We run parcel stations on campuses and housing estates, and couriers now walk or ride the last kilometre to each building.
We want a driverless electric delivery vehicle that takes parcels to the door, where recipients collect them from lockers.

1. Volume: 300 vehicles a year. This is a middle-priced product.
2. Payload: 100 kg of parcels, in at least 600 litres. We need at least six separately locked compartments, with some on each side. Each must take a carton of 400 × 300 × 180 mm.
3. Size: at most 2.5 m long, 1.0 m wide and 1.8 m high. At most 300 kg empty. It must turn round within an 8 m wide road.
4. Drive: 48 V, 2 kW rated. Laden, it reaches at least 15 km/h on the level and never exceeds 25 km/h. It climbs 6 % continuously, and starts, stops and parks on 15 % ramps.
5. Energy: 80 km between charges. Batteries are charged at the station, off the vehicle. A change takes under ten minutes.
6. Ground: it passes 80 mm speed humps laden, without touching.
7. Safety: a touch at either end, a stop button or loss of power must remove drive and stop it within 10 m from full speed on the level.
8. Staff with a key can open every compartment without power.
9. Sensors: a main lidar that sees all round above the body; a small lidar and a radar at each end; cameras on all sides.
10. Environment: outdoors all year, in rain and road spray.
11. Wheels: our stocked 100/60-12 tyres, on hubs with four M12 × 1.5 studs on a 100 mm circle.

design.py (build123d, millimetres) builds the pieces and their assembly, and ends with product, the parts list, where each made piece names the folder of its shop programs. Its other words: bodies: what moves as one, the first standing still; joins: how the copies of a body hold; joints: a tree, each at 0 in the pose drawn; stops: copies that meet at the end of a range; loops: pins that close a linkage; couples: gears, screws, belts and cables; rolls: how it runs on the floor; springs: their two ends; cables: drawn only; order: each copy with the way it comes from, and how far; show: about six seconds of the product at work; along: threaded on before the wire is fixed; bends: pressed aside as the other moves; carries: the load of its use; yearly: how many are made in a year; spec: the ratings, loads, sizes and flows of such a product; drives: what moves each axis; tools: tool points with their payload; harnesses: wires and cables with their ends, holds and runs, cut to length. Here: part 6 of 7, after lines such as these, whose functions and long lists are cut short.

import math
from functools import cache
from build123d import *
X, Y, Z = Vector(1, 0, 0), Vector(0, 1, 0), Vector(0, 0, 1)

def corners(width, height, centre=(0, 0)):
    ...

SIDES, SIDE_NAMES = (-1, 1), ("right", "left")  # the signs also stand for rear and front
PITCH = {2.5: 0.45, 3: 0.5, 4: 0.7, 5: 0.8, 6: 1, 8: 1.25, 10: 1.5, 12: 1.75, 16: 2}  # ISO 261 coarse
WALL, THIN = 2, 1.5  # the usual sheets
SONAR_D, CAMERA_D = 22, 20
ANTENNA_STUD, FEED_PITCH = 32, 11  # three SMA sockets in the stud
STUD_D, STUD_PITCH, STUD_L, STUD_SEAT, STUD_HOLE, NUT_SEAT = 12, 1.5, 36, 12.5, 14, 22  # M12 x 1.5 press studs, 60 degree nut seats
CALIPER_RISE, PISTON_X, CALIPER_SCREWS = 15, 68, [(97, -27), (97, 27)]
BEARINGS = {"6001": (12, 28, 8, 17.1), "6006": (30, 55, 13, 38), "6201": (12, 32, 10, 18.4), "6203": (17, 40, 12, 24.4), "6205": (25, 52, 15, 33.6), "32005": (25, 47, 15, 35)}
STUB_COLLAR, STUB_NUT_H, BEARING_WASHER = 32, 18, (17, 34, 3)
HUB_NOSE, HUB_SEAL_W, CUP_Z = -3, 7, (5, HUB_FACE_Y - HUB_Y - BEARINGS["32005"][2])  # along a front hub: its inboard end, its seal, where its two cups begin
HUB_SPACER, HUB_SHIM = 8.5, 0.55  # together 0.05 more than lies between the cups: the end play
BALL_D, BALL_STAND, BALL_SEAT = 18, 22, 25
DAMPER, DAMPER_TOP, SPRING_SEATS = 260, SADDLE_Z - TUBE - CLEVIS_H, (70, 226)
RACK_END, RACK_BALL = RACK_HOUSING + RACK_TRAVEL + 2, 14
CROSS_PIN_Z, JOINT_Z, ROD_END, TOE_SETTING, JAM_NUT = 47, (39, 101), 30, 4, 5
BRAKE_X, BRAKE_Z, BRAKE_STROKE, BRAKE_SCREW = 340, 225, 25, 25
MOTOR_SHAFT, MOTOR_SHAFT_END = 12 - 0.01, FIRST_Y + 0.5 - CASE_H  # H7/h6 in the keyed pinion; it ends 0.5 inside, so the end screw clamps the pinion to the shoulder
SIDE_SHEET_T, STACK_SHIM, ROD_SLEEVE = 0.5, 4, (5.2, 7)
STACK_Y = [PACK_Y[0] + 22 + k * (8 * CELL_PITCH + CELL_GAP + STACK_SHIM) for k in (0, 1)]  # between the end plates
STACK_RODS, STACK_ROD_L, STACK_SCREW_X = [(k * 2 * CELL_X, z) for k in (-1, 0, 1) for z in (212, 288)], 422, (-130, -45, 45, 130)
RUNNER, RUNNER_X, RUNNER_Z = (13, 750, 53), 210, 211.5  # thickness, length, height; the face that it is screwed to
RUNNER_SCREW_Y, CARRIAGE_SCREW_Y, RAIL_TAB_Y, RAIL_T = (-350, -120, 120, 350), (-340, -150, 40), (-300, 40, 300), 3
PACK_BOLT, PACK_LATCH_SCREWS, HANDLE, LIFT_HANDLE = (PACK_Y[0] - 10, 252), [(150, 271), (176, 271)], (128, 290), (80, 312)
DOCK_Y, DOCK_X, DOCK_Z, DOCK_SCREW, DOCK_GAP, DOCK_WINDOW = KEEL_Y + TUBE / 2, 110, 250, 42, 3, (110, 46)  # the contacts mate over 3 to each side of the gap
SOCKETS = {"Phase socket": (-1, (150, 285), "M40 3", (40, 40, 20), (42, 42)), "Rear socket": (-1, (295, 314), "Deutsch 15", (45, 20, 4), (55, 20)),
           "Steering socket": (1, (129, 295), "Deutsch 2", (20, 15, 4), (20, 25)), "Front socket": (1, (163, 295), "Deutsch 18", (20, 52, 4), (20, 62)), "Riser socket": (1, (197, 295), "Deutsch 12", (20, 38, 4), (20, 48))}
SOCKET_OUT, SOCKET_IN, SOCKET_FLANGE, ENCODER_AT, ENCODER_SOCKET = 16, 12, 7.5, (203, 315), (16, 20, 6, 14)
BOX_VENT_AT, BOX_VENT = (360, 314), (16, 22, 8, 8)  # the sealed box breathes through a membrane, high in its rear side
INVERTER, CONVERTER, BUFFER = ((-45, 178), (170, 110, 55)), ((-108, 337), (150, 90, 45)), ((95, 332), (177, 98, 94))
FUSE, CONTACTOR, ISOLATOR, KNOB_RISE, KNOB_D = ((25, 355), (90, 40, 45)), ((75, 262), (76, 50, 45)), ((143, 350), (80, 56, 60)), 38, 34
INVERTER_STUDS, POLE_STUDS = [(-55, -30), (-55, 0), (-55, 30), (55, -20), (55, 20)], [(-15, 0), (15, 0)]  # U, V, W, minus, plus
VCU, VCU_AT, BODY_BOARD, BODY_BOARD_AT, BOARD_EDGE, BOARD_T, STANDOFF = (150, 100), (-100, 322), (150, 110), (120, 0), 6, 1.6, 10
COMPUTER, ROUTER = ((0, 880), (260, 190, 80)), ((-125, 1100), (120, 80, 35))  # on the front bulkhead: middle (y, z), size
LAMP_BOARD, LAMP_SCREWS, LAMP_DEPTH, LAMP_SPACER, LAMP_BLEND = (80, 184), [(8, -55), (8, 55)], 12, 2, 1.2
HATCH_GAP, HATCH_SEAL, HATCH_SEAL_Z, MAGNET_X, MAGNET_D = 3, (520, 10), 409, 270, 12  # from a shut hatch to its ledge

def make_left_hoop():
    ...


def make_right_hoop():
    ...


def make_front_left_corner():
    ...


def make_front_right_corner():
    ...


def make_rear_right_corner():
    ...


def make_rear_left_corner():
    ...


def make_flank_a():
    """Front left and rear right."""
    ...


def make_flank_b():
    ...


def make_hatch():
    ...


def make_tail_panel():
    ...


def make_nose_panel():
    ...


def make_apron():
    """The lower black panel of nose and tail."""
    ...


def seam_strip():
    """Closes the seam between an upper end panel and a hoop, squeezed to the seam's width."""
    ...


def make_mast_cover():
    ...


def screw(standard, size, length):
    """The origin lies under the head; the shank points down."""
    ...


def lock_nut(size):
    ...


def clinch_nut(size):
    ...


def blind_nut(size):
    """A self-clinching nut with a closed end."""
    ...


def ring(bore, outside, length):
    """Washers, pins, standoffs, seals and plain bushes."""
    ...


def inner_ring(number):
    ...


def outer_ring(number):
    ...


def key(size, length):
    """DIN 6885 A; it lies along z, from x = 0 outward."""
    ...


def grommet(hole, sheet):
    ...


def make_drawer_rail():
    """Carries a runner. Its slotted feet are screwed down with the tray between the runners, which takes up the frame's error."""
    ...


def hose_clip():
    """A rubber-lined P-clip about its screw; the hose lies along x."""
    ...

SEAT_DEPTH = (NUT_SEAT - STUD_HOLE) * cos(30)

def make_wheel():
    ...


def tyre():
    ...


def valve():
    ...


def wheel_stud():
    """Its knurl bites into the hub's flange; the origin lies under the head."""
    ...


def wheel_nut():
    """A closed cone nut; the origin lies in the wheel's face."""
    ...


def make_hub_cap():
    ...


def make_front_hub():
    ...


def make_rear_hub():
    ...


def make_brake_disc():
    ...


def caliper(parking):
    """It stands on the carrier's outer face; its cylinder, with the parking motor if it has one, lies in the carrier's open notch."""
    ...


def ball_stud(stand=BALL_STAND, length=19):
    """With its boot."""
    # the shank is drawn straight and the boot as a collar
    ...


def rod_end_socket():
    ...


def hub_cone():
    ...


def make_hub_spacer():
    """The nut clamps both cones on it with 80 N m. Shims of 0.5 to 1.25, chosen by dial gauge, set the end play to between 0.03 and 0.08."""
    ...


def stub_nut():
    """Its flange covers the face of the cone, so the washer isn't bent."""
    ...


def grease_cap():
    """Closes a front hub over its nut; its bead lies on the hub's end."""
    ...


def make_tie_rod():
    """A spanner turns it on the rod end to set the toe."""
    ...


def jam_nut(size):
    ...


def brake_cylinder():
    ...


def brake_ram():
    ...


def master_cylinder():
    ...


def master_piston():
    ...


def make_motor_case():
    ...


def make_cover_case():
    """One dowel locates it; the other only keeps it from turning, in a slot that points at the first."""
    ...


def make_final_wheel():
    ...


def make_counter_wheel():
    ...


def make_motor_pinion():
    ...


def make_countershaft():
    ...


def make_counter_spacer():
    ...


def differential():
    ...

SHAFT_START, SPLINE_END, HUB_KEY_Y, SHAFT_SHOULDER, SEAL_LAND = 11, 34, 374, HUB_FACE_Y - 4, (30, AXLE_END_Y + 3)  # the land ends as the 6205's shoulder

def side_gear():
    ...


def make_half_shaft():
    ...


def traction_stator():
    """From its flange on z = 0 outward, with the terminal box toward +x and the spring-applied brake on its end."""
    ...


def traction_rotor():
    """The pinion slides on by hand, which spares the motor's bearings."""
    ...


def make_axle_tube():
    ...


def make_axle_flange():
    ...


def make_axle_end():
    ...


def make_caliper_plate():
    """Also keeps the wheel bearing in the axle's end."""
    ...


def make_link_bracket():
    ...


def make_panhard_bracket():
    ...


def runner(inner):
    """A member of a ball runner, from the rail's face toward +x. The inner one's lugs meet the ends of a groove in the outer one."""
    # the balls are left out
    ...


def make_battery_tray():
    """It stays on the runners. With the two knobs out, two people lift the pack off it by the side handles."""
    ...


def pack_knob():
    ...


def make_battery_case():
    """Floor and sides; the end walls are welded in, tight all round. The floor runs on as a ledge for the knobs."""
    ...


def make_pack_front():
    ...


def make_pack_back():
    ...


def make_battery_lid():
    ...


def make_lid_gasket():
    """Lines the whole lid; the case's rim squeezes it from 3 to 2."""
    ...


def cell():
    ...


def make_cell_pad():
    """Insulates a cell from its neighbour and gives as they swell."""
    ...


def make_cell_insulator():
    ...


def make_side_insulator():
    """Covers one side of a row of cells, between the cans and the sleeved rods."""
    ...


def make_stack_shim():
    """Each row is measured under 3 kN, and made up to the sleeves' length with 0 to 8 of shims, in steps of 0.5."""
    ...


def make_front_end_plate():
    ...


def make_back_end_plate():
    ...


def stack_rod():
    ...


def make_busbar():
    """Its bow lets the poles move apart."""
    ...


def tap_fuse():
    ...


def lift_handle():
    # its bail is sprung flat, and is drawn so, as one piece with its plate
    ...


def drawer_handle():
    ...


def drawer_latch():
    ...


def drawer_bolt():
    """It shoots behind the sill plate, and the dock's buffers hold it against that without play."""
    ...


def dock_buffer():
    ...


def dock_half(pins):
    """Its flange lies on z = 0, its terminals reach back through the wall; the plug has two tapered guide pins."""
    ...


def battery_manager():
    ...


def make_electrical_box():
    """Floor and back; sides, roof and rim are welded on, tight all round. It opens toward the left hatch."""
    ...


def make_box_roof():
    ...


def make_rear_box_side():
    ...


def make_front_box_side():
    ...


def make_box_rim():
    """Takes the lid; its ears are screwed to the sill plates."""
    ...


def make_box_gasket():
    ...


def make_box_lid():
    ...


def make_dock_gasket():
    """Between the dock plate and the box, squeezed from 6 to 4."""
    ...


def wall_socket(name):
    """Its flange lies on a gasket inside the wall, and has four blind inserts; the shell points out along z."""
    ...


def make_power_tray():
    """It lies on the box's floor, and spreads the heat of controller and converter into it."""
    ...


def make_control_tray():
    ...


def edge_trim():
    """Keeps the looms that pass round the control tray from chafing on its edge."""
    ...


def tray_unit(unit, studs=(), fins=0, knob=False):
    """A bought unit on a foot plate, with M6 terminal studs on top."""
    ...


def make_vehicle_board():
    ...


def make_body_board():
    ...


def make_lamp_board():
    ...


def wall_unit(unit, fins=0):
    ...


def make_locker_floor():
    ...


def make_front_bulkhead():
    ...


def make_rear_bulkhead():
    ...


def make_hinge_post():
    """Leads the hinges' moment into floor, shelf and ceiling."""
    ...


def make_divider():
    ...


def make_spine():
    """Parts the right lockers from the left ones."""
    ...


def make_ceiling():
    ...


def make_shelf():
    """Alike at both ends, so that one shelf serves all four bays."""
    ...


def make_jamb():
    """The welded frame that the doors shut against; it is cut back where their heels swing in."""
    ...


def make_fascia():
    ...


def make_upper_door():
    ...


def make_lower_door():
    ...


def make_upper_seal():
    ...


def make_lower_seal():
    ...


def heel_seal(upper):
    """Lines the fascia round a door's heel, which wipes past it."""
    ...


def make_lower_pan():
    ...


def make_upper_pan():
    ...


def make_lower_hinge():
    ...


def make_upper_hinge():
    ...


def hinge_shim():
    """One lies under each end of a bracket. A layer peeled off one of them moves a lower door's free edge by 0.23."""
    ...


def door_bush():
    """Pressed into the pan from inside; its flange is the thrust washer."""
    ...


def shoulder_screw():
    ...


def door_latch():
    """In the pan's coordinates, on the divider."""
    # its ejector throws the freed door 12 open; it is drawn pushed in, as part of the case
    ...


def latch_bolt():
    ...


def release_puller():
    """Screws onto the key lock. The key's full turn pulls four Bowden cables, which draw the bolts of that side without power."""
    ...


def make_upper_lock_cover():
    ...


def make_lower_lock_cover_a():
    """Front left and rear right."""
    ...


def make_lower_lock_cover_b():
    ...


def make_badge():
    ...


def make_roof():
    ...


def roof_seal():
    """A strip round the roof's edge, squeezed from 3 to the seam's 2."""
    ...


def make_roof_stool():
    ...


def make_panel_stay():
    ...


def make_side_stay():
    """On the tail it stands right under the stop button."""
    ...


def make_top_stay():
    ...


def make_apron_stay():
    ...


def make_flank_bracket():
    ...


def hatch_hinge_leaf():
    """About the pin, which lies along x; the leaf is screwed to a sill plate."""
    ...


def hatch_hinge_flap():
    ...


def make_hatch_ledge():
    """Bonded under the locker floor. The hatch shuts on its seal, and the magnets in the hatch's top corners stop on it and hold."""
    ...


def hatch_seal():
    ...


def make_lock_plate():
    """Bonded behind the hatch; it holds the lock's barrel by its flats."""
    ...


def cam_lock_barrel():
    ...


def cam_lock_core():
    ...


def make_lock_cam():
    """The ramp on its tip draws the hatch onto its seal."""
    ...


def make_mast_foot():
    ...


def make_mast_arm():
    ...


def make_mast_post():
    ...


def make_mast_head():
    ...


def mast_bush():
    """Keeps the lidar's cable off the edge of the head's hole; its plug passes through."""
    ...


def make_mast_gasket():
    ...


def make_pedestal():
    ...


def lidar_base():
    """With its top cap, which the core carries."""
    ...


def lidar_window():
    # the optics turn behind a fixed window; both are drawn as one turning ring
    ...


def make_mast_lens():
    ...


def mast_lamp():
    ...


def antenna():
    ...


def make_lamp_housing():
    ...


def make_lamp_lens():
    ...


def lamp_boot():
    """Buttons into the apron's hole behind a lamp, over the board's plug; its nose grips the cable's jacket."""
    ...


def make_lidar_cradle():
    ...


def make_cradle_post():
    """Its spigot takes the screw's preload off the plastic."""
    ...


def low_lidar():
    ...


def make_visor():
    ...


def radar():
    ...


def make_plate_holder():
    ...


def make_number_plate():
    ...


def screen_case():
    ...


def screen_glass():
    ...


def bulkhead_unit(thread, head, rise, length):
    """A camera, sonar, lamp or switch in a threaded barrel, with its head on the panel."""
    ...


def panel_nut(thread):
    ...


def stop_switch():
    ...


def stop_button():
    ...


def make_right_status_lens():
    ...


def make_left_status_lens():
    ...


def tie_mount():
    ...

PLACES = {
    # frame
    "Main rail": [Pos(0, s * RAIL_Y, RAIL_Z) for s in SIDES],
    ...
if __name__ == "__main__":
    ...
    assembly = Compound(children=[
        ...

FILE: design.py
        *[place * make_tie_rod() for place in PLACES["Tie rod"]],  # Tie rod
        *[place * jam_nut(10) for place in PLACES["Jam nut"]],  # Jam nut
        *[place * rod_end_socket() for place in PLACES["Rod end"]],  # Rod end
        *[place * ball_stud(length=23) for place in PLACES["Rod end stud"]],  # Rod end stud
        *[place * lock_nut(10) for place in PLACES["Rod end nut"]],  # Rod end nut
        *[place * make_motor_case() for place in PLACES["Motor case"]],  # Motor case
        *[place * make_cover_case() for place in PLACES["Cover case"]],  # Cover case
        *[place * ring(0, 5, 16) for place in PLACES["Case dowel"]],  # Case dowel
        *[place * screw("ISO4762", 6, 25) for place in PLACES["Case screw"]],  # Case screw
        *[place * ring(10.2, 16, 1) for place in PLACES["Plug washer"]],  # Plug washer
        *[place * screw("ISO4762", 10, 16) for place in PLACES["Oil plug"]],  # Oil plug
        *[place * bulkhead_unit(10, 17, 14, 12) for place in PLACES["Breather"]],  # Breather
        *[place * traction_stator() for place in PLACES["Motor stator"]],  # Motor stator
        *[place * traction_rotor() for place in PLACES["Motor rotor"]],  # Motor rotor
        *[place * screw("ISO4762", 8, 20) for place in PLACES["Motor screw"]],  # Motor screw
        *[place * key(4, 16) for place in PLACES["Motor key"]],  # Motor key
        *[place * make_motor_pinion() for place in PLACES["Motor pinion"]],  # Motor pinion
        *[place * ring(4.3, 16, 1.5) for place in PLACES["Pinion washer"]],  # Pinion washer
        *[place * screw("ISO4762", 4, 8) for place in PLACES["Pinion screw"]],  # Pinion screw
        *[place * make_countershaft() for place in PLACES["Countershaft"]],  # Countershaft

        *[place * key(5, 18) for place in PLACES["Counter key"]],  # Counter key
        *[place * make_counter_wheel() for place in PLACES["Counter wheel"]],  # Counter wheel
        *[place * make_counter_spacer() for place in PLACES["Counter spacer"]],  # Counter spacer
        *[place * inner_ring("6203") for place in PLACES["Counter bearing inner"]],  # Counter bearing inner
        *[place * outer_ring("6203") for place in PLACES["Counter bearing outer"]],  # Counter bearing outer
        *[place * differential() for place in PLACES["Differential"]],  # Differential
        *[place * side_gear() for place in PLACES["Side gear"]],  # Side gear
        *[place * make_final_wheel() for place in PLACES["Final wheel"]],  # Final wheel
        *[place * screw("ISO4762", 6, 25) for place in PLACES["Final wheel screw"]],  # Final wheel screw
        *[place * inner_ring("6006") for place in PLACES["Differential bearing inner"]],  # Differential bearing inner
        *[place * outer_ring("6006") for place in PLACES["Differential bearing outer"]],  # Differential bearing outer
        *[place * make_axle_tube() for place in PLACES["Axle tube"]],  # Axle tube
        *[place * make_axle_flange() for place in PLACES["Axle flange"]],  # Axle flange
        *[place * screw("ISO4762", 8, 25) for place in PLACES["Axle screw"]],  # Axle screw
        *[place * make_axle_end() for place in PLACES["Axle end"]],  # Axle end
        *[place * make_link_bracket() for place in PLACES["Link bracket"]],  # Link bracket
        *[place * make_panhard_bracket() for place in PLACES["Panhard bracket"]],  # Panhard bracket
        *[place * make_half_shaft() for place in PLACES["Half shaft"]],  # Half shaft
        *[place * ring(SEAL_LAND[0], 40.2, 7) for place in PLACES["Shaft seal"]],  # Shaft seal
        *[place * inner_ring("6205") for place in PLACES["Axle bearing inner"]],  # Axle bearing inner
        *[place * outer_ring("6205") for place in PLACES["Axle bearing outer"]],  # Axle bearing outer
        *[place * make_caliper_plate() for place in PLACES["Caliper plate"]],  # Caliper plate
        *[place * screw("ISO7380", 6, 16) for place in PLACES["Retainer screw"]],  # Retainer screw
        *[place * key(6, 40) for place in PLACES["Hub key"]],  # Hub key
        *[place * make_rear_hub() for place in PLACES["Rear hub"]],  # Rear hub
        *[place * make_front_hub() for place in PLACES["Front hub"]],  # Front hub
        *[place * hub_cone() for place in PLACES["Hub bearing inner"]],  # Hub bearing inner
        *[place * outer_ring("32005") for place in PLACES["Hub bearing outer"]],  # Hub bearing outer
        *[place * make_hub_spacer() for place in PLACES["Hub spacer"]],  # Hub spacer
        *[place * ring(25.1, 35, HUB_SHIM) for place in PLACES["Hub shim"]],  # Hub shim
        *[place * ring(STUB_COLLAR, BEARINGS["32005"][1] + 0.2, HUB_SEAL_W) for place in PLACES["Hub seal"]],  # Hub seal
        *[place * grease_cap() for place in PLACES["Grease cap"]],  # Grease cap
        *[place * ring(17, 30, 3) for place in PLACES["Hub washer"]],  # Hub washer
        *[place * ring(*BEARING_WASHER) for place in PLACES["Bearing washer"]],  # Bearing washer
        *[place * lock_nut(16) for place in PLACES["Hub nut"]],  # Hub nut
        *[place * stub_nut() for place in PLACES["Stub nut"]],  # Stub nut
        *[place * make_brake_disc() for place in PLACES["Brake disc"]],  # Brake disc
        *[place * screw("ISO7380", 6, 16) for place in PLACES["Disc screw"]],  # Disc screw
        *[place * caliper(True) for place in PLACES["Rear caliper"]],  # Rear caliper
        *[place * caliper(False) for place in PLACES["Front caliper"]],  # Front caliper
        *[place * screw("ISO4762", 8, 20) for place in PLACES["Caliper screw"]],  # Caliper screw
        *[place * wheel_stud() for place in PLACES["Wheel stud"]],  # Wheel stud
        *[place * make_wheel() for place in PLACES["Wheel"]],  # Wheel
        *[place * tyre() for place in PLACES["Tyre"]],  # Tyre
        *[place * valve() for place in PLACES["Tyre valve"]],  # Tyre valve
        *[place * wheel_nut() for place in PLACES["Wheel nut"]],  # Wheel nut
        *[place * make_hub_cap() for place in PLACES["Hub cap"]],  # Hub cap
        *[place * brake_cylinder() for place in PLACES["Brake cylinder"]],  # Brake cylinder
        *[place * brake_ram() for place in PLACES["Brake ram"]],  # Brake ram
        *[place * master_cylinder() for place in PLACES["Master cylinder"]],  # Master cylinder
        *[place * master_piston() for place in PLACES["Master piston"]],  # Master piston
        *[place * screw("ISO4762", 8, 25) for place in PLACES["Brake screw"]],  # Brake screw
        *[place * hose_clip() for place in PLACES["Hose clip"]],  # Hose clip
        *[place * screw("TAPPING", 4.8, 13) for place in PLACES["Clip screw"]],  # Clip screw
        *[place * make_drawer_rail() for place in PLACES["Drawer rail"]],  # Drawer rail
        *[place * screw("TAPPING", 6.3, 16) for place in PLACES["Rail screw"]],  # Rail screw
        *[place * runner(False) for place in PLACES["Runner"]],  # Runner
        *[place * runner(True) for place in PLACES["Runner carriage"]],  # Runner carriage
        *[place * screw("ISO7380", 5, 8) for place in PLACES["Runner screw"]],  # Runner screw
        *[place * make_battery_tray() for place in PLACES["Battery tray"]],  # Battery tray
        *[place * screw("ISO7380", 5, 8) for place in PLACES["Carriage screw"]],  # Carriage screw
        *[place * clinch_nut(6) for place in PLACES["Knob nut"]],  # Knob nut
        *[place * pack_knob() for place in PLACES["Pack knob"]],  # Pack knob
        *[place * make_battery_case() for place in PLACES["Battery case"]],  # Battery case
        *[place * make_pack_front() for place in PLACES["Pack front"]],  # Pack front
        *[place * make_pack_back() for place in PLACES["Pack back"]],  # Pack back
        *[place * make_battery_lid() for place in PLACES["Battery lid"]],  # Battery lid
        *[place * make_lid_gasket() for place in PLACES["Lid gasket"]],  # Lid gasket
        *[place * blind_nut(4) for place in PLACES["Lid nut"]],  # Lid nut
        *[place * screw("ISO7380", 4, 8) for place in PLACES["Lid screw"]],  # Lid screw
        *[place * bulkhead_unit(16, 22, 8, 8) for place in PLACES["Pack vent"]],  # Pack vent
        *[place * lift_handle() for place in PLACES["Lift handle"]],  # Lift handle
        *[place * make_cell_insulator() for place in PLACES["Cell insulator"]],  # Cell insulator
        *[place * cell() for place in PLACES["Cell"]],  # Cell
        *[place * make_cell_pad() for place in PLACES["Cell pad"]],  # Cell pad
        *[place * make_side_insulator() for place in PLACES["Side insulator"]],  # Side insulator
        *[place * make_stack_shim() for place in PLACES["Stack shim"]],  # Stack shim
        *[place * make_front_end_plate() for place in PLACES["Front end plate"]],  # Front end plate
        *[place * make_back_end_plate() for place in PLACES["Back end plate"]],  # Back end plate
        *[place * stack_rod() for place in PLACES["Stack rod"]],  # Stack rod
        *[place * ring(*ROD_SLEEVE, STACK_Y[1] - STACK_Y[0]) for place in PLACES["Rod sleeve"]],  # Rod sleeve
        *[place * lock_nut(5) for place in PLACES["Stack nut"]],  # Stack nut
        *[place * screw("ISO7380", 4, 12) for place in PLACES["Stack screw"]],  # Stack screw
        *[place * make_busbar() for place in PLACES["Busbar"]],  # Busbar
        *[place * tap_fuse() for place in PLACES["Tap fuse"]],  # Tap fuse
        *[place * battery_manager() for place in PLACES["Battery manager"]],  # Battery manager
        *[place * dock_half(True) for place in PLACES["Dock plug"]],  # Dock plug
        *[place * dock_half(False) for place in PLACES["Dock socket"]],  # Dock socket
        *[place * dock_buffer() for place in PLACES["Dock buffer"]],  # Dock buffer
        *[place * screw("ISO7380", 5, 10) for place in PLACES["Dock screw"]],  # Dock screw
        *[place * drawer_handle() for place in PLACES["Drawer handle"]],  # Drawer handle
        *[place * drawer_latch() for place in PLACES["Drawer latch"]],  # Drawer latch
        *[place * blind_nut(5) for place in PLACES["Drawer latch nut"]],  # Drawer latch nut
        *[place * screw("ISO7380", 5, 30) for place in PLACES["Drawer latch screw"]],  # Drawer latch screw
        *[place * drawer_bolt() for place in PLACES["Drawer bolt"]],  # Drawer bolt
        *[place * screw("ISO7380", 5, 10) for place in PLACES["Pack screw"]],  # Pack screw
        *[place * make_electrical_box() for place in PLACES["Electrical box"]],  # Electrical box
        *[place * make_box_roof() for place in PLACES["Box roof"]],  # Box roof
        *[place * make_rear_box_side() for place in PLACES["Rear box side"]],  # Rear box side
        *[place * make_front_box_side() for place in PLACES["Front box side"]],  # Front box side
        *[place * make_box_rim() for place in PLACES["Box rim"]],  # Box rim
        *[place * screw("ISO7380", 5, 10) for place in PLACES["Box screw"]],  # Box screw
        *[place * make_dock_gasket() for place in PLACES["Dock gasket"]],  # Dock gasket
        *[place * wall_socket("Phase socket") for place in PLACES["Phase socket"]],  # Phase socket
        *[place * wall_socket("Rear socket") for place in PLACES["Rear socket"]],  # Rear socket
        *[place * wall_socket("Steering socket") for place in PLACES["Steering socket"]],  # Steering socket
        *[place * wall_socket("Front socket") for place in PLACES["Front socket"]],  # Front socket
        *[place * wall_socket("Riser socket") for place in PLACES["Riser socket"]],  # Riser socket
        *[place * bulkhead_unit(*ENCODER_SOCKET) for place in PLACES["Encoder socket"]],  # Encoder socket
        *[place * bulkhead_unit(*BOX_VENT) for place in PLACES["Box vent"]],  # Box vent
        *[place * screw("ISO7380", 4, 8) for place in PLACES["Socket screw"]],  # Socket screw
        *[place * make_box_lid() for place in PLACES["Box lid"]],  # Box lid
        *[place * make_box_gasket() for place in PLACES["Box gasket"]],  # Box gasket
        *[place * grommet(KNOB_D + 4, WALL) for place in PLACES["Knob grommet"]],  # Knob grommet
        *[place * screw("ISO7380", 4, 10) for place in PLACES["Box lid screw"]],  # Box lid screw
        *[place * make_power_tray() for place in PLACES["Power tray"]],  # Power tray
        *[place * screw("ISO7380", 5, 8) for place in PLACES["Floor screw"]],  # Floor screw
        *[place * make_control_tray() for place in PLACES["Control tray"]],  # Control tray
        *[place * edge_trim() for place in PLACES["Edge trim"]],  # Edge trim
        *[place * blind_nut(5) for place in PLACES["Tray nut"]],  # Tray nut
        *[place * screw("ISO7380", 5, 12) for place in PLACES["Tray screw"]],  # Tray screw
        *[place * tray_unit(INVERTER, INVERTER_STUDS) for place in PLACES["Motor controller"]],  # Motor controller
        *[place * tray_unit(CONVERTER, fins=8) for place in PLACES["Converter"]],  # Converter
        *[place * tray_unit(FUSE, POLE_STUDS) for place in PLACES["Main fuse"]],  # Main fuse
        *[place * tray_unit(CONTACTOR, POLE_STUDS) for place in PLACES["Contactor"]],  # Contactor
        *[place * tray_unit(ISOLATOR, POLE_STUDS, knob=True) for place in PLACES["Service switch"]],  # Service switch
        *[place * tray_unit(BUFFER) for place in PLACES["Buffer battery"]],  # Buffer battery
        *[place * screw("ISO7380", 5, 8) for place in PLACES["Unit screw"]],  # Unit screw
        *[place * clinch_nut(5) for place in PLACES["Unit nut"]],  # Unit nut
        *[place * make_vehicle_board() for place in PLACES["Vehicle board"]],  # Vehicle board
        *[place * make_body_board() for place in PLACES["Body board"]],  # Body board
        *[place * ring(3, 4.2, STANDOFF) for place in PLACES["Standoff"]],  # Standoff
        *[place * screw("ISO7045", 3, 6) for place in PLACES["Board screw"]],  # Board screw
        *[place * make_locker_floor() for place in PLACES["Locker floor"]],  # Locker floor
        *[place * make_rear_bulkhead() for place in PLACES["Rear bulkhead"]],  # Rear bulkhead
        *[place * make_front_bulkhead() for place in PLACES["Front bulkhead"]],  # Front bulkhead
        *[place * make_divider() for place in PLACES["Divider"]],  # Divider
        *[place * make_spine() for place in PLACES["Spine"]],  # Spine
        *[place * make_ceiling() for place in PLACES["Ceiling"]],  # Ceiling
        *[place * make_jamb() for place in PLACES["Jamb"]],  # Jamb
        *[place * make_roof_stool() for place in PLACES["Roof stool"]],  # Roof stool
        *[place * screw("ISO7380", 8, 55) for place in PLACES["Body bolt"]],  # Body bolt
        *[place * lock_nut(8) for place in PLACES["Body nut"]],  # Body nut
        *[place * make_shelf() for place in PLACES["Shelf"]],  # Shelf
        *[place * make_hinge_post() for place in PLACES["Hinge post"]],  # Hinge post
        *[place * grommet(32, WALL) for place in PLACES["Trunk grommet"]],  # Trunk grommet
        *[place * grommet(20, THIN) for place in PLACES["Lock grommet"]],  # Lock grommet
        *[place * make_fascia() for place in PLACES["Fascia"]],  # Fascia
        *[place * make_lower_door() for place in PLACES["Lower door"]],  # Lower door
        *[place * make_upper_door() for place in PLACES["Upper door"]],  # Upper door
        *[place * make_lower_seal() for place in PLACES["Lower seal"]],  # Lower seal
        *[place * make_upper_seal() for place in PLACES["Upper seal"]],  # Upper seal
        *[place * heel_seal(False) for place in PLACES["Lower heel seal"]],  # Lower heel seal
        *[place * heel_seal(True) for place in PLACES["Upper heel seal"]],  # Upper heel seal
        *[place * make_lower_pan() for place in PLACES["Lower pan"]],  # Lower pan
        *[place * make_upper_pan() for place in PLACES["Upper pan"]],  # Upper pan
        *[place * make_lower_hinge() for place in PLACES["Lower hinge"]],  # Lower hinge
        *[place * make_upper_hinge() for place in PLACES["Upper hinge"]],  # Upper hinge
        *[place * screw("ISO7380", 4, 14) for place in PLACES["Hinge screw"]],  # Hinge screw
        *[place * hinge_shim() for place in PLACES["Hinge shim"]],  # Hinge shim
        *[place * shoulder_screw() for place in PLACES["Door pin"]],  # Door pin
        *[place * door_bush() for place in PLACES["Door bush"]],  # Door bush
        *[place * door_latch() for place in PLACES["Door latch"]],  # Door latch
        *[place * latch_bolt() for place in PLACES["Latch bolt"]],  # Latch bolt
        *[place * screw("ISO4762", 4, 25) for place in PLACES["Latch screw"]],  # Latch screw
        *[place * lock_nut(4) for place in PLACES["Latch nut"]],  # Latch nut
        *[place * bulkhead_unit(16, 24, 3, 22) for place in PLACES["Key switch"]],  # Key switch
        *[place * release_puller() for place in PLACES["Release puller"]],  # Release puller
        *[place * make_upper_lock_cover() for place in PLACES["Upper lock cover"]],  # Upper lock cover
        *[place * make_lower_lock_cover_a() for place in PLACES["Lower lock cover A"]],  # Lower lock cover A
        *[place * make_lower_lock_cover_b() for place in PLACES["Lower lock cover B"]],  # Lower lock cover B
        *[place * screw("ISO7380", 4, 10) for place in PLACES["Cover screw"]],  # Cover screw
        *[place * lock_nut(4) for place in PLACES["Cover nut"]],  # Cover nut
        *[place * make_badge() for place in PLACES["Badge"]],  # Badge
        *[place * make_roof() for place in PLACES["Roof"]],  # Roof
        *[place * roof_seal() for place in PLACES["Roof seal"]],  # Roof seal
        *[place * clinch_nut(5) for place in PLACES["Roof nut"]],  # Roof nut
        *[place * screw("ISO7380", 5, 8) for place in PLACES["Roof screw"]],  # Roof screw
        *[place * wall_unit(COMPUTER, 17) for place in PLACES["Computer"]],  # Computer
        *[place * wall_unit(ROUTER) for place in PLACES["Router"]],  # Router
        *[place * screw("ISO7380", 5, 10) for place in PLACES["Wall screw"]],  # Wall screw
        *[place * make_right_hoop() for place in PLACES["Right hoop"]],  # Right hoop
        *[place * make_left_hoop() for place in PLACES["Left hoop"]],  # Left hoop
        *[place * make_rear_right_corner() for place in PLACES["Rear right corner"]],  # Rear right corner
        *[place * make_rear_left_corner() for place in PLACES["Rear left corner"]],  # Rear left corner
        *[place * make_front_right_corner() for place in PLACES["Front right corner"]],  # Front right corner
        *[place * make_front_left_corner() for place in PLACES["Front left corner"]],  # Front left corner
        *[place * make_flank_a() for place in PLACES["Flank A"]],  # Flank A
        *[place * make_flank_b() for place in PLACES["Flank B"]],  # Flank B
        *[place * make_flank_bracket() for place in PLACES["Flank bracket"]],  # Flank bracket
        *[place * screw("ISO7380", 5, 8) for place in PLACES["Flank screw"]],  # Flank screw
        *[place * make_hatch() for place in PLACES["Hatch"]],  # Hatch
        *[place * make_hatch_ledge() for place in PLACES["Hatch ledge"]],  # Hatch ledge
        *[place * hatch_seal() for place in PLACES["Hatch seal"]],  # Hatch seal
        *[place * ring(0, MAGNET_D, HATCH_GAP) for place in PLACES["Hatch magnet"]],  # Hatch magnet
        *[place * make_lock_plate() for place in PLACES["Lock plate"]],  # Lock plate
        *[place * hatch_hinge_leaf() for place in PLACES["Hatch hinge leaf"]],  # Hatch hinge leaf
        *[place * hatch_hinge_flap() for place in PLACES["Hatch hinge flap"]],  # Hatch hinge flap
        *[place * screw("ISO7380", 5, 8) for place in PLACES["Hatch hinge screw"]],  # Hatch hinge screw
        *[place * cam_lock_barrel() for place in PLACES["Cam lock barrel"]],  # Cam lock barrel
        *[place * cam_lock_core() for place in PLACES["Cam lock core"]],  # Cam lock core
        *[place * make_lock_cam() for place in PLACES["Lock cam"]],  # Lock cam
        *[place * screw("ISO7380", 4, 8) for place in PLACES["Cam screw"]],  # Cam screw
        *[place * panel_nut(19) for place in PLACES["Cam lock nut"]],  # Cam lock nut
        *[place * make_tail_panel() for place in PLACES["Tail panel"]],  # Tail panel
        *[place * make_nose_panel() for place in PLACES["Nose panel"]],  # Nose panel
        *[place * make_apron() for place in PLACES["Apron"]],  # Apron
        *[place * seam_strip() for place in PLACES["Seam strip"]],  # Seam strip
        *[place * make_panel_stay() for place in PLACES["Panel stay"]],  # Panel stay
        *[place * make_side_stay() for place in PLACES["Side stay"]],  # Side stay
        *[place * make_top_stay() for place in PLACES["Top stay"]],  # Top stay
        *[place * make_apron_stay() for place in PLACES["Apron stay"]],  # Apron stay
        *[place * clinch_nut(5) for place in PLACES["Stay nut"]],  # Stay nut
        *[place * screw("ISO7380", 5, 10) for place in PLACES["Stay screw"]],  # Stay screw
        *[place * screw("ISO7380", 5, 45) for place in PLACES["Apron screw"]],  # Apron screw
        *[place * make_mast_foot() for place in PLACES["Mast foot"]],  # Mast foot
        *[place * make_mast_arm() for place in PLACES["Mast arm"]],  # Mast arm
        *[place * make_mast_post() for place in PLACES["Mast post"]],  # Mast post
        *[place * make_mast_head() for place in PLACES["Mast head"]],  # Mast head
        *[place * mast_bush() for place in PLACES["Mast bush"]],  # Mast bush
        *[place * make_mast_cover() for place in PLACES["Mast cover"]],  # Mast cover
        *[place * make_mast_gasket() for place in PLACES["Mast gasket"]],  # Mast gasket
        *[place * make_pedestal() for place in PLACES["Pedestal"]],  # Pedestal
        *[place * screw("ISO4762", 4, 30) for place in PLACES["Pedestal screw"]],  # Pedestal screw
        *[place * lidar_base() for place in PLACES["Roof lidar"]],  # Roof lidar
        *[place * lidar_window() for place in PLACES["Roof lidar head"]],  # Roof lidar head
        *[place * screw("ISO4762", 5, 12) for place in PLACES["Roof lidar screw"]],  # Roof lidar screw
        *[place * mast_lamp() for place in PLACES["Mast lamp"]],  # Mast lamp
        *[place * make_mast_lens() for place in PLACES["Mast lens"]],  # Mast lens
        *[place * antenna() for place in PLACES["Antenna"]],  # Antenna
        *[place * panel_nut(ANTENNA_STUD) for place in PLACES["Antenna nut"]],  # Antenna nut
        *[place * make_lamp_housing() for place in PLACES["Lamp housing"]],  # Lamp housing
        *[place * make_lamp_board() for place in PLACES["Lamp board"]],  # Lamp board
        *[place * ring(3.2, 6, LAMP_SPACER) for place in PLACES["Lamp spacer"]],  # Lamp spacer
        *[place * screw("TAPPING", 2.9, 13) for place in PLACES["Lamp screw"]],  # Lamp screw
        *[place * lamp_boot() for place in PLACES["Lamp boot"]],  # Lamp boot
        *[place * make_lamp_lens() for place in PLACES["Tail lens"]],  # Tail lens
        *[place * make_lamp_lens() for place in PLACES["Head lens"]],  # Head lens
        *[place * make_right_status_lens() for place in PLACES["Right status lens"]],  # Right status lens
        *[place * make_left_status_lens() for place in PLACES["Left status lens"]],  # Left status lens
        *[place * ring(0, 10.8, 24) for place in PLACES["Status lamp"]],  # Status lamp
        *[place * bulkhead_unit(16, 28, 7, 20) for place in PLACES["Marker lamp"]],  # Marker lamp
        *[place * panel_nut(16) for place in PLACES["Small panel nut"]],  # Small panel nut
        *[place * bulkhead_unit(CAMERA_D, 28, 4, 22) for place in PLACES["Camera"]],  # Camera
        *[place * panel_nut(CAMERA_D) for place in PLACES["Camera nut"]],  # Camera nut
        *[place * bulkhead_unit(SONAR_D, 27, 2, 22) for place in PLACES["Sonar"]],  # Sonar
        *[place * bulkhead_unit(SONAR_D, 27, 38, 18) for place in PLACES["Sill sonar"]],  # Sill sonar
        *[place * panel_nut(SONAR_D) for place in PLACES["Large panel nut"]],  # Large panel nut
        *[place * stop_switch() for place in PLACES["Stop switch"]],  # Stop switch
        *[place * stop_button() for place in PLACES["Stop button"]],  # Stop button
        *[place * screen_case() for place in PLACES["Screen"]],  # Screen
        *[place * screen_glass() for place in PLACES["Screen glass"]],  # Screen glass
        *[place * screw("ISO7380", 4, 8) for place in PLACES["Screen screw"]],  # Screen screw
        *[place * radar() for place in PLACES["Radar"]],  # Radar
        *[place * screw("ISO7380", 4, 8) for place in PLACES["Radar screw"]],  # Radar screw
        *[place * make_visor() for place in PLACES["Visor"]],  # Visor
        *[place * make_lidar_cradle() for place in PLACES["Lidar cradle"]],  # Lidar cradle
        *[place * make_cradle_post() for place in PLACES["Cradle post"]],  # Cradle post
        *[place * screw("ISO4762", 6, 16) for place in PLACES["Post screw"]],  # Post screw
        *[place * ring(6.4, 12, 1.6) for place in PLACES["Cradle washer"]],  # Cradle washer
        *[place * screw("ISO4762", 6, 16) for place in PLACES["Cradle screw"]],  # Cradle screw
        *[place * low_lidar() for place in PLACES["Low lidar"]],  # Low lidar
        *[place * screw("ISO7380", 4, 10) for place in PLACES["Low lidar screw"]],  # Low lidar screw
        *[place * make_plate_holder() for place in PLACES["Plate holder"]],  # Plate holder
        *[place * make_number_plate() for place in PLACES["Number plate"]],  # Number plate
        *[place * screw("TAPPING", 4.2, 13) for place in PLACES["Plate screw"]],  # Plate screw
        *[place * tie_mount() for place in PLACES["Tie mount"]],  # Tie mount
    ])

# ---------------------------------------------------------------- words for the product
STEEL, STRONG_STEEL, GEAR_STEEL, SHEET, MACHINED = "mild steel S235", "structural steel S355", "alloy steel 42CrMo4", "aluminium 5052-H32", "aluminium 6061-T6"
WHITE, WHITE_PAINT, GLOSS_BLACK, BLACK, GREY, RED = "#f1efe9 plastic", "#f1efe9 paint", "#101216 plastic", "black paint", "light grey paint", "#f01828 plastic"
TRACTION_MOTOR = "PMSM motor 48 V 2 kW 3000 rpm, 18 N m peak, with encoder and spring-applied 16 N m brake (12 V 2 A), oil-tight at the shaft, IP67"
STEERING_SERVO = "servo motor 48 V 200 W 1500 rpm with spring-applied 1.3 N m brake and 16:1 worm gearbox, CAN, IP67"
BRAKE_ACTUATOR = "servo electric cylinder 12 V 8 A, 1500 N, 25 stroke, ball screw, CAN, IP67"
DIFFERENTIAL = "bevel planetary differential gearbox, 250 N m"
DOOR_LATCH = "gear-motor slam latch 12 V 1 A, 40 N, spring return, with 6 N ejector, door switch and cable release"
DRAWER_SLIDE = "ball-bearing drawer slide 53 x 13 x 750, 500 travel, with end stops, 80 kg a pair"
ROOF_LIDAR = "32-beam lidar with its spin motor, PoE 12 W, IP67"
SCREEN_UNIT = "14 inch touch screen with loudspeaker, 10 W on a sealed screw-lock USB-C, IP65 all round"
WHEELS = [f"{end} {side} wheel" for end in ("rear", "front") for side in SIDE_NAMES]
DOORS = [f"{level} {end} {side}" for level in ("lower", "upper") for end in ("rear", "front") for side in SIDE_NAMES]
LINK_NAMES = [*(f"{level} {side} link" for level in ("lower", "upper") for side in SIDE_NAMES), "lateral rod"]
STRUT_NAMES = [f"{end} {side} damper" for end in ("rear", "front") for side in SIDE_NAMES]


def made(folder, material, finish):
    return {"folder": folder, "material": material, "finish": finish}


def bought(name, grams, finish, material=None, **more):
    return {"bought": name, "grams": grams, "finish": finish, **({"material": material} if material else {}), **more}


def thread(male, size, start, end, pitch=None):
    return {"male": male, "d": size, "pitch": pitch or PITCH[size], "from": start, "to": end}


def threads_in(size, points, depth):
    return [thread(False, size, (*p, 0), (*p, depth)) for p in points]


def socket_threads(name):
    return threads_in(4, corners(*SOCKETS[name][4]), 0.8 - SOCKET_FLANGE)


def barrel(size, length, male=True, pitch=1):
    return [thread(male, size, (0, 0, 0), (0, 0, -length), pitch)]


def copies(names, part=0, parts=1):
    """The copies of the named pieces, or one of so many equal shares of each; "Name-2" and "Name-2..5" stand for themselves."""
    found = []
    for name in names.split(", "):
        if name in PLACES:
            count = len(PLACES[name]) // parts
            first, last = part * count + 1, (part + 1) * count
        else:
            name, _, numbers = name.rpartition("-")
            first, last = (int(numbers.split("..")[k]) for k in (0, -1))
        found += [f"{name}-{k}" for k in range(first, last + 1)]
    return found


def joined(how, first, second, to=None):
    """Joins each copy of the first to its share of the second, or to the copy of it whose number is listed."""
    a, b = copies(first), copies(second)
    return [[copy, b[to[k] - 1] if to else b[k * len(b) // len(a)], how] for k, copy in enumerate(a)]


def put(names, way=Z, travel=60, share=(0, 1), singly=False, then=()):
    """Steps that bring copies from a way in their own coordinates, piece after piece; pieces tied by " + " go in as one. then: further moves outward."""
    steps = []
    for unit in names.split(", "):
        ways = {}
        for together in zip(*(copies(name, *share) for name in unit.split(" + "))):
            name, _, number = together[0].rpartition("-")
            plane = Plane(PLACES[name][int(number) - 1])
            move = tuple(round(v, 3) for v in plane.from_local_coords(way * travel) - plane.origin)
            ways.setdefault((move, singly and number), []).extend(together)
        steps += [{"put": group, "path": [move, *map(tuple, then)]} for (move, _), group in ways.items()]
    return steps


def aside(name, first, steps, *path, **more):
    """A group that is built on the bench round its first copy, and brought in; the path leads from its place outward."""
    return [{"group": name, "steps": [{"put": first.split(" + ")}, *steps]}, {"put": [f"@{name}"], "path": [tuple(move) for move in path], **more}]


def joint(name, kind, on, point, axis, span=None, **more):
    return {"name": name, "type": kind, "on": on, "moves": name, "at": tuple(point), "axis": tuple(Vector(axis).normalized()), **({"range": span} if span else {}), **more}


pieces = {
    # frame
    "Main rail": made("main_rail", STEEL, BLACK),
    "Cross member": made("cross_member", STEEL, BLACK),
    "Bay beam": made("bay_beam", STEEL, BLACK),
    "Bay post": made("bay_post", STEEL, BLACK),
    "Stringer": made("stringer", STEEL, BLACK),
    "Nose rail": made("nose_rail", STEEL, BLACK),
    "Upright": made("upright", STEEL, BLACK),
    "Drop post": made("drop_post", STEEL, BLACK),
    "Saddle post": made("saddle_post", STEEL, BLACK),
    "Saddle beam": made("saddle_beam", STEEL, BLACK),
    "Saddle tip": made("saddle_tip", STEEL, BLACK),
    "Crush tube": made("crush_tube", STEEL, BLACK),
    "Stay tube": made("stay_tube", STEEL, BLACK),
    "Clevis": made("clevis", STEEL, BLACK),
    "Sill plate": made("sill_plate", STEEL, BLACK),
    "Lidar hanger": made("lidar_hanger", STEEL, BLACK),
    "Brake bracket": made("brake_bracket", STEEL, BLACK),
    "Dock plate": made("dock_plate", STEEL, BLACK),
    "Undertray": made("undertray", "PP", "black plastic"),
    "Undertray screw": {"bought": "TAPPING 4.8x13"},
    "Arch liner": made("arch_liner", "PP", "black plastic"),
    "Liner stay": made("liner_stay", SHEET, "aluminium"),
    "Liner screw": {"bought": "TAPPING 4.8x13"},
    # bumpers
    "Rear bumper": made("rear_bumper", STEEL, BLACK),
    "Front bumper": made("front_bumper", STEEL, BLACK),
    "Rear bumper plate": made("rear_bumper_plate", STRONG_STEEL, BLACK),
    "Front bumper plate": made("front_bumper_plate", STRONG_STEEL, BLACK),
    "Rear contact strip": bought("safety edge 20 wide, 890 long, two channels (normally closed, and 8k2 end resistor), 24 V 1 A, M8 socket, IP67", 150, "black rubber", "rubber EPDM"),
    "Front contact strip": bought("hollow safety edge 24 x 24, 810 long, two channels (normally closed, and 8k2 end resistor), 24 V 1 A, M8 socket, IP67", 280, "black rubber", "rubber EPDM"),
    "Bumper plug": bought("ribbed tube plug 28", 5, "black plastic", "LDPE"),
    "Bumper bolt": {"bought": "ISO4017 M8x60"},
    "Bumper nut": {"bought": "ISO7040 M8"},
    # suspension
    "Wishbone": made("wishbone", STRONG_STEEL, BLACK),
    "Lower ball plate": made("lower_ball_plate", STRONG_STEEL, BLACK),
    "Upper ball plate": made("upper_ball_plate", STRONG_STEEL, BLACK),
    "Damper seat": made("damper_seat", STEEL, BLACK),
    "Link": made("link", STEEL, BLACK),
    "Sleeve": made("sleeve", STEEL, BLACK),
    "Pivot bush": bought("bonded rubber bush 10 x 22 x 26 x 30", 25, "black rubber", "rubber NR"),
    "Damper bush": bought("damper eye bush 10 x 22 x 26 x 30", 25, "black rubber", "rubber NR"),
    "Pivot bolt": {"bought": "ISO4017 M10x50"},
    "Bracket bolt": {"bought": "ISO4017 M10x55"},
    "Pivot nut": {"bought": "ISO7040 M10"},
    "Ball socket": bought("press-in ball joint 25, M10 stud, booted", 45, "steel"),
    "Ball stud": bought("press-in ball joint 25, M10 stud, booted", 45, "blackened steel", threads=[thread(True, 10, (0, 0, BALL_STAND), (0, 0, BALL_STAND + 19))]),
    "Ball nut": {"bought": "ISO7040 M10"},
    "Rear damper tube": bought("oil damper 260, 68 stroke, with rebound buffer", 420, "black paint"),
    "Rear damper rod": bought("oil damper 260, 68 stroke, with rebound buffer", 120, "chrome", threads=[thread(True, 10, (0, 0, SPRING_SEATS[1] - 8), (0, 0, SPRING_SEATS[1] + 12))]),
    "Front damper tube": bought("oil damper 260, 45 stroke, with rebound buffer", 420, "black paint"),
    "Front damper rod": bought("oil damper 260, 45 stroke, with rebound buffer", 120, "chrome", threads=[thread(True, 10, (0, 0, SPRING_SEATS[1] - 8), (0, 0, SPRING_SEATS[1] + 12))]),
    "Damper head": bought("coil-over top eye with spring seat, M10", 70, "black paint", threads=[thread(False, 10, (0, 0, SPRING_SEATS[1] - 6), (0, 0, SPRING_SEATS[1] + 14))]),
    "Bump stop": bought("cellular polyurethane bump stop 10 x 28 x 30", 8, "#d8c070 plastic", "foam"),
    "Rear spring": made("rear_spring", "spring steel", "#c0281e paint"),
    "Front spring": made("front_spring", "spring steel", "#c0281e paint"),
    "Bar lug": made("bar_lug", STEEL, BLACK),
    "Stabiliser": made("stabiliser", GEAR_STEEL, BLACK),
    "Bar screw": {"bought": "ISO4762 M6x10"},
    # steering
    "Right knuckle": made("right_knuckle", STRONG_STEEL, BLACK),
    "Left knuckle": made("left_knuckle", STRONG_STEEL, BLACK),
    "Steering arm": made("steering_arm", STRONG_STEEL, BLACK),
    "Stub axle": made("stub_axle", STRONG_STEEL, BLACK),
    "Rack housing": made("rack_housing", MACHINED, "aluminium"),
    "Rack bush": bought("sintered bronze bush 20 x 26 x 15", 22, "bronze", "sintered bronze"),
    "Rack wiper": bought("wiper ring 20 x 26 x 4", 2, "black rubber", "rubber NBR"),
    "Rack": made("rack", "steel C45", "chrome"),
    "Rack yoke": made("rack_yoke", "phosphor bronze", "bronze"),
    "Yoke screw": {"bought": "ISO4026 M16x25"},
    "Yoke nut": {"bought": "ISO4035 M16"},
    "Rack bolt": {"bought": "ISO4017 M8x100"},
    "Rack nut": {"bought": "ISO7040 M8"},
    "Steering pinion": made("steering_pinion", GEAR_STEEL, "steel"),
    "Low pinion bearing inner": {"bought": "BEARING 6001"},
    "Low pinion bearing outer": {"bought": "BEARING 6001"},
    "Top pinion bearing inner": {"bought": "BEARING 6201"},
    "Top pinion bearing outer": {"bought": "BEARING 6201"},
    "Sensor magnet": {"bought": "MAGNET 6x3"},
    "Angle sensor": bought("absolute Hall angle sensor 5 V, IP67", 35, "black plastic"),
    "Angle sensor screw": {"bought": "ISO4762 M4x12"},
    "Steering column": made("steering_column", MACHINED, "aluminium"),
    "Universal joint": bought("universal joint DIN 808, 22 x 62, bore 12 and square 10", 130, "blackened steel"),
    "Cross pin": bought("hardened dowel pin ISO 8734 4 x 22", 2, "steel"),
    "Steering servo": bought(STEERING_SERVO, 2300, "dark grey paint"),
    "Servo output": bought(STEERING_SERVO, 220, "steel"),
    "Column screw": {"bought": "ISO4762 M6x100"},
    "Rack end": bought("axial ball joint M10, booted", 80, "steel", threads=[thread(True, 10, (0, 0, -RACK_BALL), (0, 0, -RACK_BALL - 14))]),
    "Rack end stud": bought("axial ball joint M10, booted", 50, "blackened steel", threads=[thread(True, 10, (0, 0, ROD_END), (0, 0, ROD_END + 19))]),
    "Tie rod": made("tie_rod", "steel C45", "zinc steel"),
    "Jam nut": {"bought": "ISO4035 M10"},
    "Rod end": bought("tie rod end ball joint M10, booted", 80, "steel", threads=[thread(True, 10, (ROD_END, 0, 0), (ROD_END + 26, 0, 0))]),
    "Rod end stud": bought("tie rod end ball joint M10, booted", 45, "blackened steel", threads=[thread(True, 10, (0, 0, BALL_STAND), (0, 0, BALL_STAND + 23))]),
    "Rod end nut": {"bought": "ISO7040 M10"},
    # rear axle
    "Motor case": made("motor_case", "aluminium A356", "aluminium"),
    "Cover case": made("cover_case", "aluminium A356", "aluminium"),
    "Case dowel": {"bought": "ISO2338 5x16"},
    "Case screw": {"bought": "ISO4762 M6x25"},
    "Plug washer": bought("aluminium washer DIN 7603 10 x 16 x 1", 1, "aluminium"),
    "Oil plug": {"bought": "ISO4762 M10x16"},
    "Breather": bought("breather plug M10", 15, "brass", threads=[thread(True, 10, (0, 0, 0), (0, 0, -12))]),
    "Motor stator": bought(TRACTION_MOTOR, 7600, "aluminium"),
    "Motor rotor": bought(TRACTION_MOTOR, 2600, "steel", threads=[thread(False, 4, (0, 0, MOTOR_SHAFT_END), (0, 0, MOTOR_SHAFT_END + 10))]),
    "Motor screw": {"bought": "ISO4762 M8x20"},
    "Motor key": bought("parallel key DIN 6885 A 4 x 4 x 16", 2, "steel"),
    "Motor pinion": made("motor_pinion", GEAR_STEEL, "steel"),
    "Pinion washer": bought("large washer 4.3 x 16 x 1.5", 2, "zinc steel"),
    "Pinion screw": {"bought": "ISO4762 M4x8"},
    "Countershaft": made("countershaft", GEAR_STEEL, "steel"),
    "Counter key": bought("parallel key DIN 6885 A 5 x 5 x 18", 3, "steel"),
    "Counter wheel": made("counter_wheel", GEAR_STEEL, "steel"),
    "Counter spacer": made("counter_spacer", "steel C45", "steel"),
    "Counter bearing inner": {"bought": "BEARING 6203"},
    "Counter bearing outer": {"bought": "BEARING 6203"},
    "Differential": bought(DIFFERENTIAL, 1250, "steel"),
    "Side gear": bought(DIFFERENTIAL, 140, "steel"),
    "Final wheel": made("final_wheel", GEAR_STEEL, "steel"),
    "Final wheel screw": {"bought": "ISO4762 M6x25"},
    "Differential bearing inner": bought("ball bearing 6006, 30 x 55 x 13", 40, "steel"),

    "Differential bearing outer": bought("ball bearing 6006, 30 x 55 x 13", 76, "steel"),
    "Axle tube": made("axle_tube", STEEL, BLACK),
    "Axle flange": made("axle_flange", STEEL, BLACK),
    "Axle screw": {"bought": "ISO4762 M8x25"},
    "Axle end": made("axle_end", STEEL, BLACK),
    "Link bracket": made("link_bracket", STEEL, BLACK),
    "Panhard bracket": made("panhard_bracket", STEEL, BLACK),
    "Half shaft": made("half_shaft", GEAR_STEEL, "steel"),
    "Shaft seal": bought("radial shaft seal 30 x 40 x 7", 8, "black rubber", "rubber NBR"),
    "Axle bearing inner": {"bought": "BEARING 6205"},
    "Axle bearing outer": {"bought": "BEARING 6205"},
    "Caliper plate": made("caliper_plate", STEEL, "zinc steel"),
    "Retainer screw": {"bought": "ISO7380 M6x16"},
    "Hub key": bought("parallel key DIN 6885 A 6 x 6 x 40", 11, "steel"),
    # hubs, brakes and wheels
    "Rear hub": made("rear_hub", "aluminium 7075-T6", "black anodised aluminium"),
    "Front hub": made("front_hub", "aluminium 7075-T6", "black anodised aluminium"),
    "Hub bearing inner": bought("taper roller bearing 32005, 25 x 47 x 15", 55, "steel"),
    "Hub bearing outer": bought("taper roller bearing 32005, 25 x 47 x 15", 60, "steel"),
    "Hub spacer": made("hub_spacer", "steel C45", "steel"),
    "Hub shim": bought("shim rings DIN 988 25 x 35, a pack of 0.5 to 1.25 chosen in steps of 0.05", 2, "steel"),
    "Hub seal": bought("radial shaft seal 32 x 47 x 7 with dust lip", 10, "black rubber", "rubber NBR"),
    "Grease cap": bought("pressed steel grease cap 47", 28, "zinc steel"),
    "Hub washer": {"bought": "ISO7089 M16"},
    "Bearing washer": bought("hardened washer 17 x 34 x 3", 16, "steel"),
    "Hub nut": {"bought": "ISO7040 M16"},
    "Stub nut": bought("all-metal flanged lock nut M16, class 10", 50, "zinc steel", threads=threads_in(16, [(0, 0)], STUB_NUT_H)),
    "Brake disc": made("brake_disc", "stainless steel 420", "blackened steel"),
    "Disc screw": {"bought": "ISO7380 M6x16"},
    "Rear caliper": bought("hydraulic brake caliper with 12 V 3 A parking motor, IP67", 900, "black paint", threads=threads_in(8, CALIPER_SCREWS, 18)),
    "Front caliper": bought("hydraulic brake caliper, 25 piston", 450, "black paint", threads=threads_in(8, CALIPER_SCREWS, 18)),
    "Caliper screw": {"bought": "ISO4762 M8x20"},
    "Wheel stud": bought("knurled press-in wheel stud M12 x 1.5 x 36, 10.9", 40, "blackened steel", threads=[thread(True, STUD_D, (0, 0, -11), (0, 0, -STUD_L), STUD_PITCH)]),
    "Wheel": made("wheel", "aluminium A356", BLACK),
    "Tyre": bought("tubeless tyre 100/60-12", 2400, "black rubber", "rubber NR"),
    "Tyre valve": bought("snap-in tyre valve TR412", 8, "black rubber", "rubber EPDM"),
    "Wheel nut": bought("closed wheel nut M12 x 1.5, 60 degree cone", 38, "chrome", threads=[thread(False, STUD_D, (0, 0, -SEAT_DEPTH), (0, 0, 16), STUD_PITCH)]),
    "Hub cap": made("hub_cap", MACHINED, "black anodised aluminium"),
    "Brake cylinder": bought(BRAKE_ACTUATOR, 1900, "aluminium", threads=threads_in(8, [(s * BRAKE_SCREW, 0) for s in SIDES], -16)),
    "Brake ram": bought(BRAKE_ACTUATOR, 130, "chrome", threads=[thread(False, 8, (0, 0, -2), (0, 0, -18))]),
    "Master cylinder": bought("tandem master cylinder 19 with reservoir", 480, "aluminium"),
    "Master piston": bought("tandem master cylinder 19 with reservoir", 70, "steel", threads=[thread(True, 8, (0, 0, -2), (0, 0, -14))]),
    "Brake screw": {"bought": "ISO4762 M8x25"},
    "Hose clip": bought("rubber-lined P-clip DIN 3016, 6 x 12", 4, "zinc steel"),
    "Clip screw": {"bought": "TAPPING 4.8x13"},
    # battery drawer
    "Drawer rail": made("drawer_rail", STRONG_STEEL, BLACK),
    "Rail screw": {"bought": "TAPPING 6.3x16"},
    "Runner": bought(DRAWER_SLIDE, 750, "zinc steel", threads=[thread(False, 5, (0, y, 0), (5.5, y, 0)) for y in RUNNER_SCREW_Y]),
    "Runner carriage": bought(DRAWER_SLIDE, 600, "zinc steel", threads=[thread(False, 5, (RUNNER[0], y, 0), (5.6, y, 0)) for y in CARRIAGE_SCREW_Y]),
    "Runner screw": {"bought": "ISO7380 M5x8"},
    "Battery tray": made("battery_tray", STEEL, BLACK),
    "Carriage screw": {"bought": "ISO7380 M5x8"},
    "Knob nut": {"bought": "CLINCH M6"},
    "Pack knob": bought("star knob 26 with M6 x 10 stud", 12, "black plastic", threads=[thread(True, 6, (0, 0, 0), (0, 0, -10))]),
    "Battery case": made("battery_case", SHEET, "dark grey paint"),
    "Pack front": made("pack_front", SHEET, "dark grey paint"),
    "Pack back": made("pack_back", SHEET, "dark grey paint"),
    "Battery lid": made("battery_lid", SHEET, "dark grey paint"),
    "Lid gasket": made("lid_gasket", "foam", "black rubber"),
    "Lid nut": bought("blind self-clinching nut M4", 3, "stainless steel", threads=[thread(False, 4, (0, 0, -1.4), (0, 0, 9))]),
    "Lid screw": {"bought": "ISO7380 M4x8"},
    "Pack vent": bought("pressure relief vent M16, IP67", 6, "black plastic", threads=barrel(16, 8)),
    "Lift handle": bought("sprung folding handle 100, 50 kg", 130, "zinc steel", threads=threads_in(5, [(s * LIFT_HANDLE[0] / 2, 0) for s in SIDES], 10)),
    "Cell insulator": made("cell_insulator", "PC V0", "black plastic"),
    "Cell": bought("prismatic LiFePO4 cell 3.2 V 80 Ah", 1850, "#2f6fc0 plastic", "aluminium 3003-H14"),
    "Cell pad": made("cell_pad", "foam", "black rubber"),
    "Side insulator": made("side_insulator", "PC V0", "black plastic"),
    "Stack shim": made("stack_shim", "PC V0", "black plastic"),
    "Front end plate": made("front_end_plate", MACHINED, "aluminium"),
    "Back end plate": made("back_end_plate", MACHINED, "aluminium"),
    "Stack rod": {"bought": f"ROD M5x{STACK_ROD_L}"},
    "Rod sleeve": bought(f"insulating laminate tube 7 x 5.2, cut to {STACK_Y[1] - STACK_Y[0]}", 10, "#8a5a2b plastic", "phenolic laminate"),
    "Stack nut": {"bought": "ISO7040 M5"},
    "Stack screw": {"bought": "ISO7380 M4x12"},
    "Busbar": made("busbar", "aluminium 1050-H14", "aluminium"),
    "Tap fuse": bought("chip fuse 1 A 63 V on an aluminium weld tab", 0.3, "white plastic", "aluminium 1050-H14"),
    "Battery manager": bought("16S 50 A battery management and protection unit with 60 A fuse, thermistors, isolated CAN and pilot relay", 280, "#b02020 paint", threads=threads_in(5, [(-50, 0), (50, 0)], 10)),
    "Dock plug": bought("drawer connector plug 2 x 75 A with guide pins and 5 short signal pins", 110, "black plastic", threads=threads_in(5, [(s * DOCK_SCREW, 0) for s in SIDES], 10)),
    "Dock socket": bought("floating drawer connector socket 2 x 75 A with 5 signal pins", 120, "black plastic", threads=threads_in(5, [(s * DOCK_SCREW, 0) for s in SIDES], 10)),
    "Dock buffer": bought("rubber buffer 15 x 25, M5 female", 8, "black rubber", "rubber NR", threads=threads_in(5, [(0, 0)], 8)),
    "Dock screw": {"bought": "ISO7380 M5x10"},
    "Drawer handle": bought("bow handle 128", 60, "black plastic", threads=threads_in(5, [(s * HANDLE[0] / 2, 0) for s in SIDES], 12)),
    "Drawer latch": bought("spring bolt latch 8", 70, "zinc steel"),
    "Drawer latch nut": bought("blind self-clinching nut M5", 4, "stainless steel", threads=[thread(False, 5, (0, 0, -1.4), (0, 0, 9))]),
    "Drawer latch screw": {"bought": "ISO7380 M5x30"},
    "Drawer bolt": bought("spring bolt latch 8", 50, "steel"),
    "Pack screw": {"bought": "ISO7380 M5x10"},
    # electrical box
    "Electrical box": made("electrical_box", SHEET, "aluminium"),
    "Box roof": made("box_roof", SHEET, "aluminium"),
    "Rear box side": made("rear_box_side", SHEET, "aluminium"),
    "Front box side": made("front_box_side", SHEET, "aluminium"),
    "Box rim": made("box_rim", SHEET, "aluminium"),
    "Box screw": {"bought": "ISO7380 M5x10"},
    "Dock gasket": made("dock_gasket", "foam", "black rubber"),
    "Phase socket": bought("M40 flange socket, 3 poles, 70 A, with gasket, IP67", 160, "zinc steel", threads=socket_threads("Phase socket")),
    "Rear socket": bought("Deutsch DT flange receptacle, 15 ways, with gasket, IP68", 45, "dark grey plastic", threads=socket_threads("Rear socket")),
    "Steering socket": bought("Deutsch DT flange receptacle, 2 ways, with gasket, IP68", 20, "dark grey plastic", threads=socket_threads("Steering socket")),
    "Front socket": bought("Deutsch DT flange receptacle, 18 ways, with gasket, IP68", 45, "dark grey plastic", threads=socket_threads("Front socket")),
    "Riser socket": bought("Deutsch DT flange receptacle, 12 ways, with gasket, IP68", 45, "dark grey plastic", threads=socket_threads("Riser socket")),
    "Encoder socket": bought("M12 panel socket, 8 poles, M16 thread, with O-ring, IP67", 20, "zinc steel", threads=barrel(16, ENCODER_SOCKET[3])),
    "Box vent": bought("pressure-equalising membrane vent M16, with O-ring, IP67", 6, "black plastic", threads=barrel(16, BOX_VENT[3])),
    "Socket screw": {"bought": "ISO7380 M4x8"},
    "Box lid": made("box_lid", SHEET, "aluminium"),
    "Box gasket": made("box_gasket", "foam", "black rubber"),
    "Knob grommet": bought("rubber grommet 38", 3, "black rubber", "rubber EPDM"),
    "Box lid screw": {"bought": "ISO7380 M4x10"},
    "Power tray": made("power_tray", SHEET, "aluminium"),
    "Floor screw": {"bought": "ISO7380 M5x8"},
    "Control tray": made("control_tray", SHEET, "aluminium"),
    "Edge trim": bought("self-adhesive EPDM edge trim for 3 mm sheet", 9, "black rubber", "rubber EPDM"),
    "Tray nut": bought("blind self-clinching nut M5", 4, "stainless steel", threads=[thread(False, 5, (0, 0, -1.4), (0, 0, 9))]),
    "Tray screw": {"bought": "ISO7380 M5x12"},
    "Motor controller": bought("48 V PMSM motor controller, 40 A, 115 A peak, CAN, with a key input that precharges it", 1400, "aluminium"),
    "Converter": bought("DC/DC converter 48 V to 13.6 V, limited to 30 A, with a back-up battery port that charges at 3 A", 1100, "aluminium"),
    "Main fuse": bought("fuse box 58 V with a slow 50 A fuse and 15 A, 10 A and 5 A branches", 140, "black plastic"),
    "Contactor": bought("sealed DC contactor 100 A, 12 V 6 W coil", 300, "black plastic"),
    "Service switch": bought("two-pole battery isolator switch 60 V 150 A", 260, "#c0281e plastic"),
    "Buffer battery": bought("LiFePO4 battery 12.8 V 12 Ah with 30 A protection and thermistor", 1500, "black plastic"),
    "Unit screw": {"bought": "ISO7380 M5x8"},
    "Unit nut": {"bought": "CLINCH M5"},
    "Vehicle board": made("vehicle_board", "FR4", "green plastic"),
    "Body board": made("body_board", "FR4", "green plastic"),
    "Standoff": {"bought": "STANDOFF M3x10"},
    "Board screw": {"bought": "ISO7045 M3x6"},
    # lockers
    "Locker floor": made("locker_floor", SHEET, GREY),
    "Rear bulkhead": made("rear_bulkhead", SHEET, GREY),
    "Front bulkhead": made("front_bulkhead", SHEET, GREY),
    "Divider": made("divider", SHEET, GREY),
    "Spine": made("spine", SHEET, GREY),
    "Ceiling": made("ceiling", SHEET, GREY),
    "Jamb": made("jamb", SHEET, GREY),
    "Roof stool": made("roof_stool", SHEET, "aluminium"),
    "Body bolt": {"bought": "ISO7380 M8x55"},
    "Body nut": {"bought": "ISO7040 M8"},
    "Shelf": made("shelf", SHEET, GREY),
    "Hinge post": made("hinge_post", SHEET, GREY),
    "Trunk grommet": bought("rubber grommet 32", 3, "black rubber", "rubber EPDM"),
    "Lock grommet": bought("rubber grommet 20", 2, "black rubber", "rubber EPDM"),
    "Fascia": made("fascia", "ASA", WHITE),
    "Lower door": made("lower_door", SHEET, WHITE_PAINT),
    "Upper door": made("upper_door", SHEET, WHITE_PAINT),
    "Lower seal": made("lower_seal", "foam", "black rubber"),
    "Upper seal": made("upper_seal", "foam", "black rubber"),
    "Lower heel seal": bought("self-adhesive finned pile weatherstrip 3 x 8 and 3 x 2.7, cut to length", 3, "light grey plastic", "felt"),
    "Upper heel seal": bought("self-adhesive finned pile weatherstrip 3 x 8 and 3 x 2.7, cut to length", 3, "light grey plastic", "felt"),
    "Lower pan": made("lower_pan", SHEET, GREY),
    "Upper pan": made("upper_pan", SHEET, GREY),
    "Lower hinge": made("lower_hinge", STRONG_STEEL, "zinc steel"),
    "Upper hinge": made("upper_hinge", STRONG_STEEL, "zinc steel"),
    "Hinge screw": {"bought": "ISO7380 M4x14"},
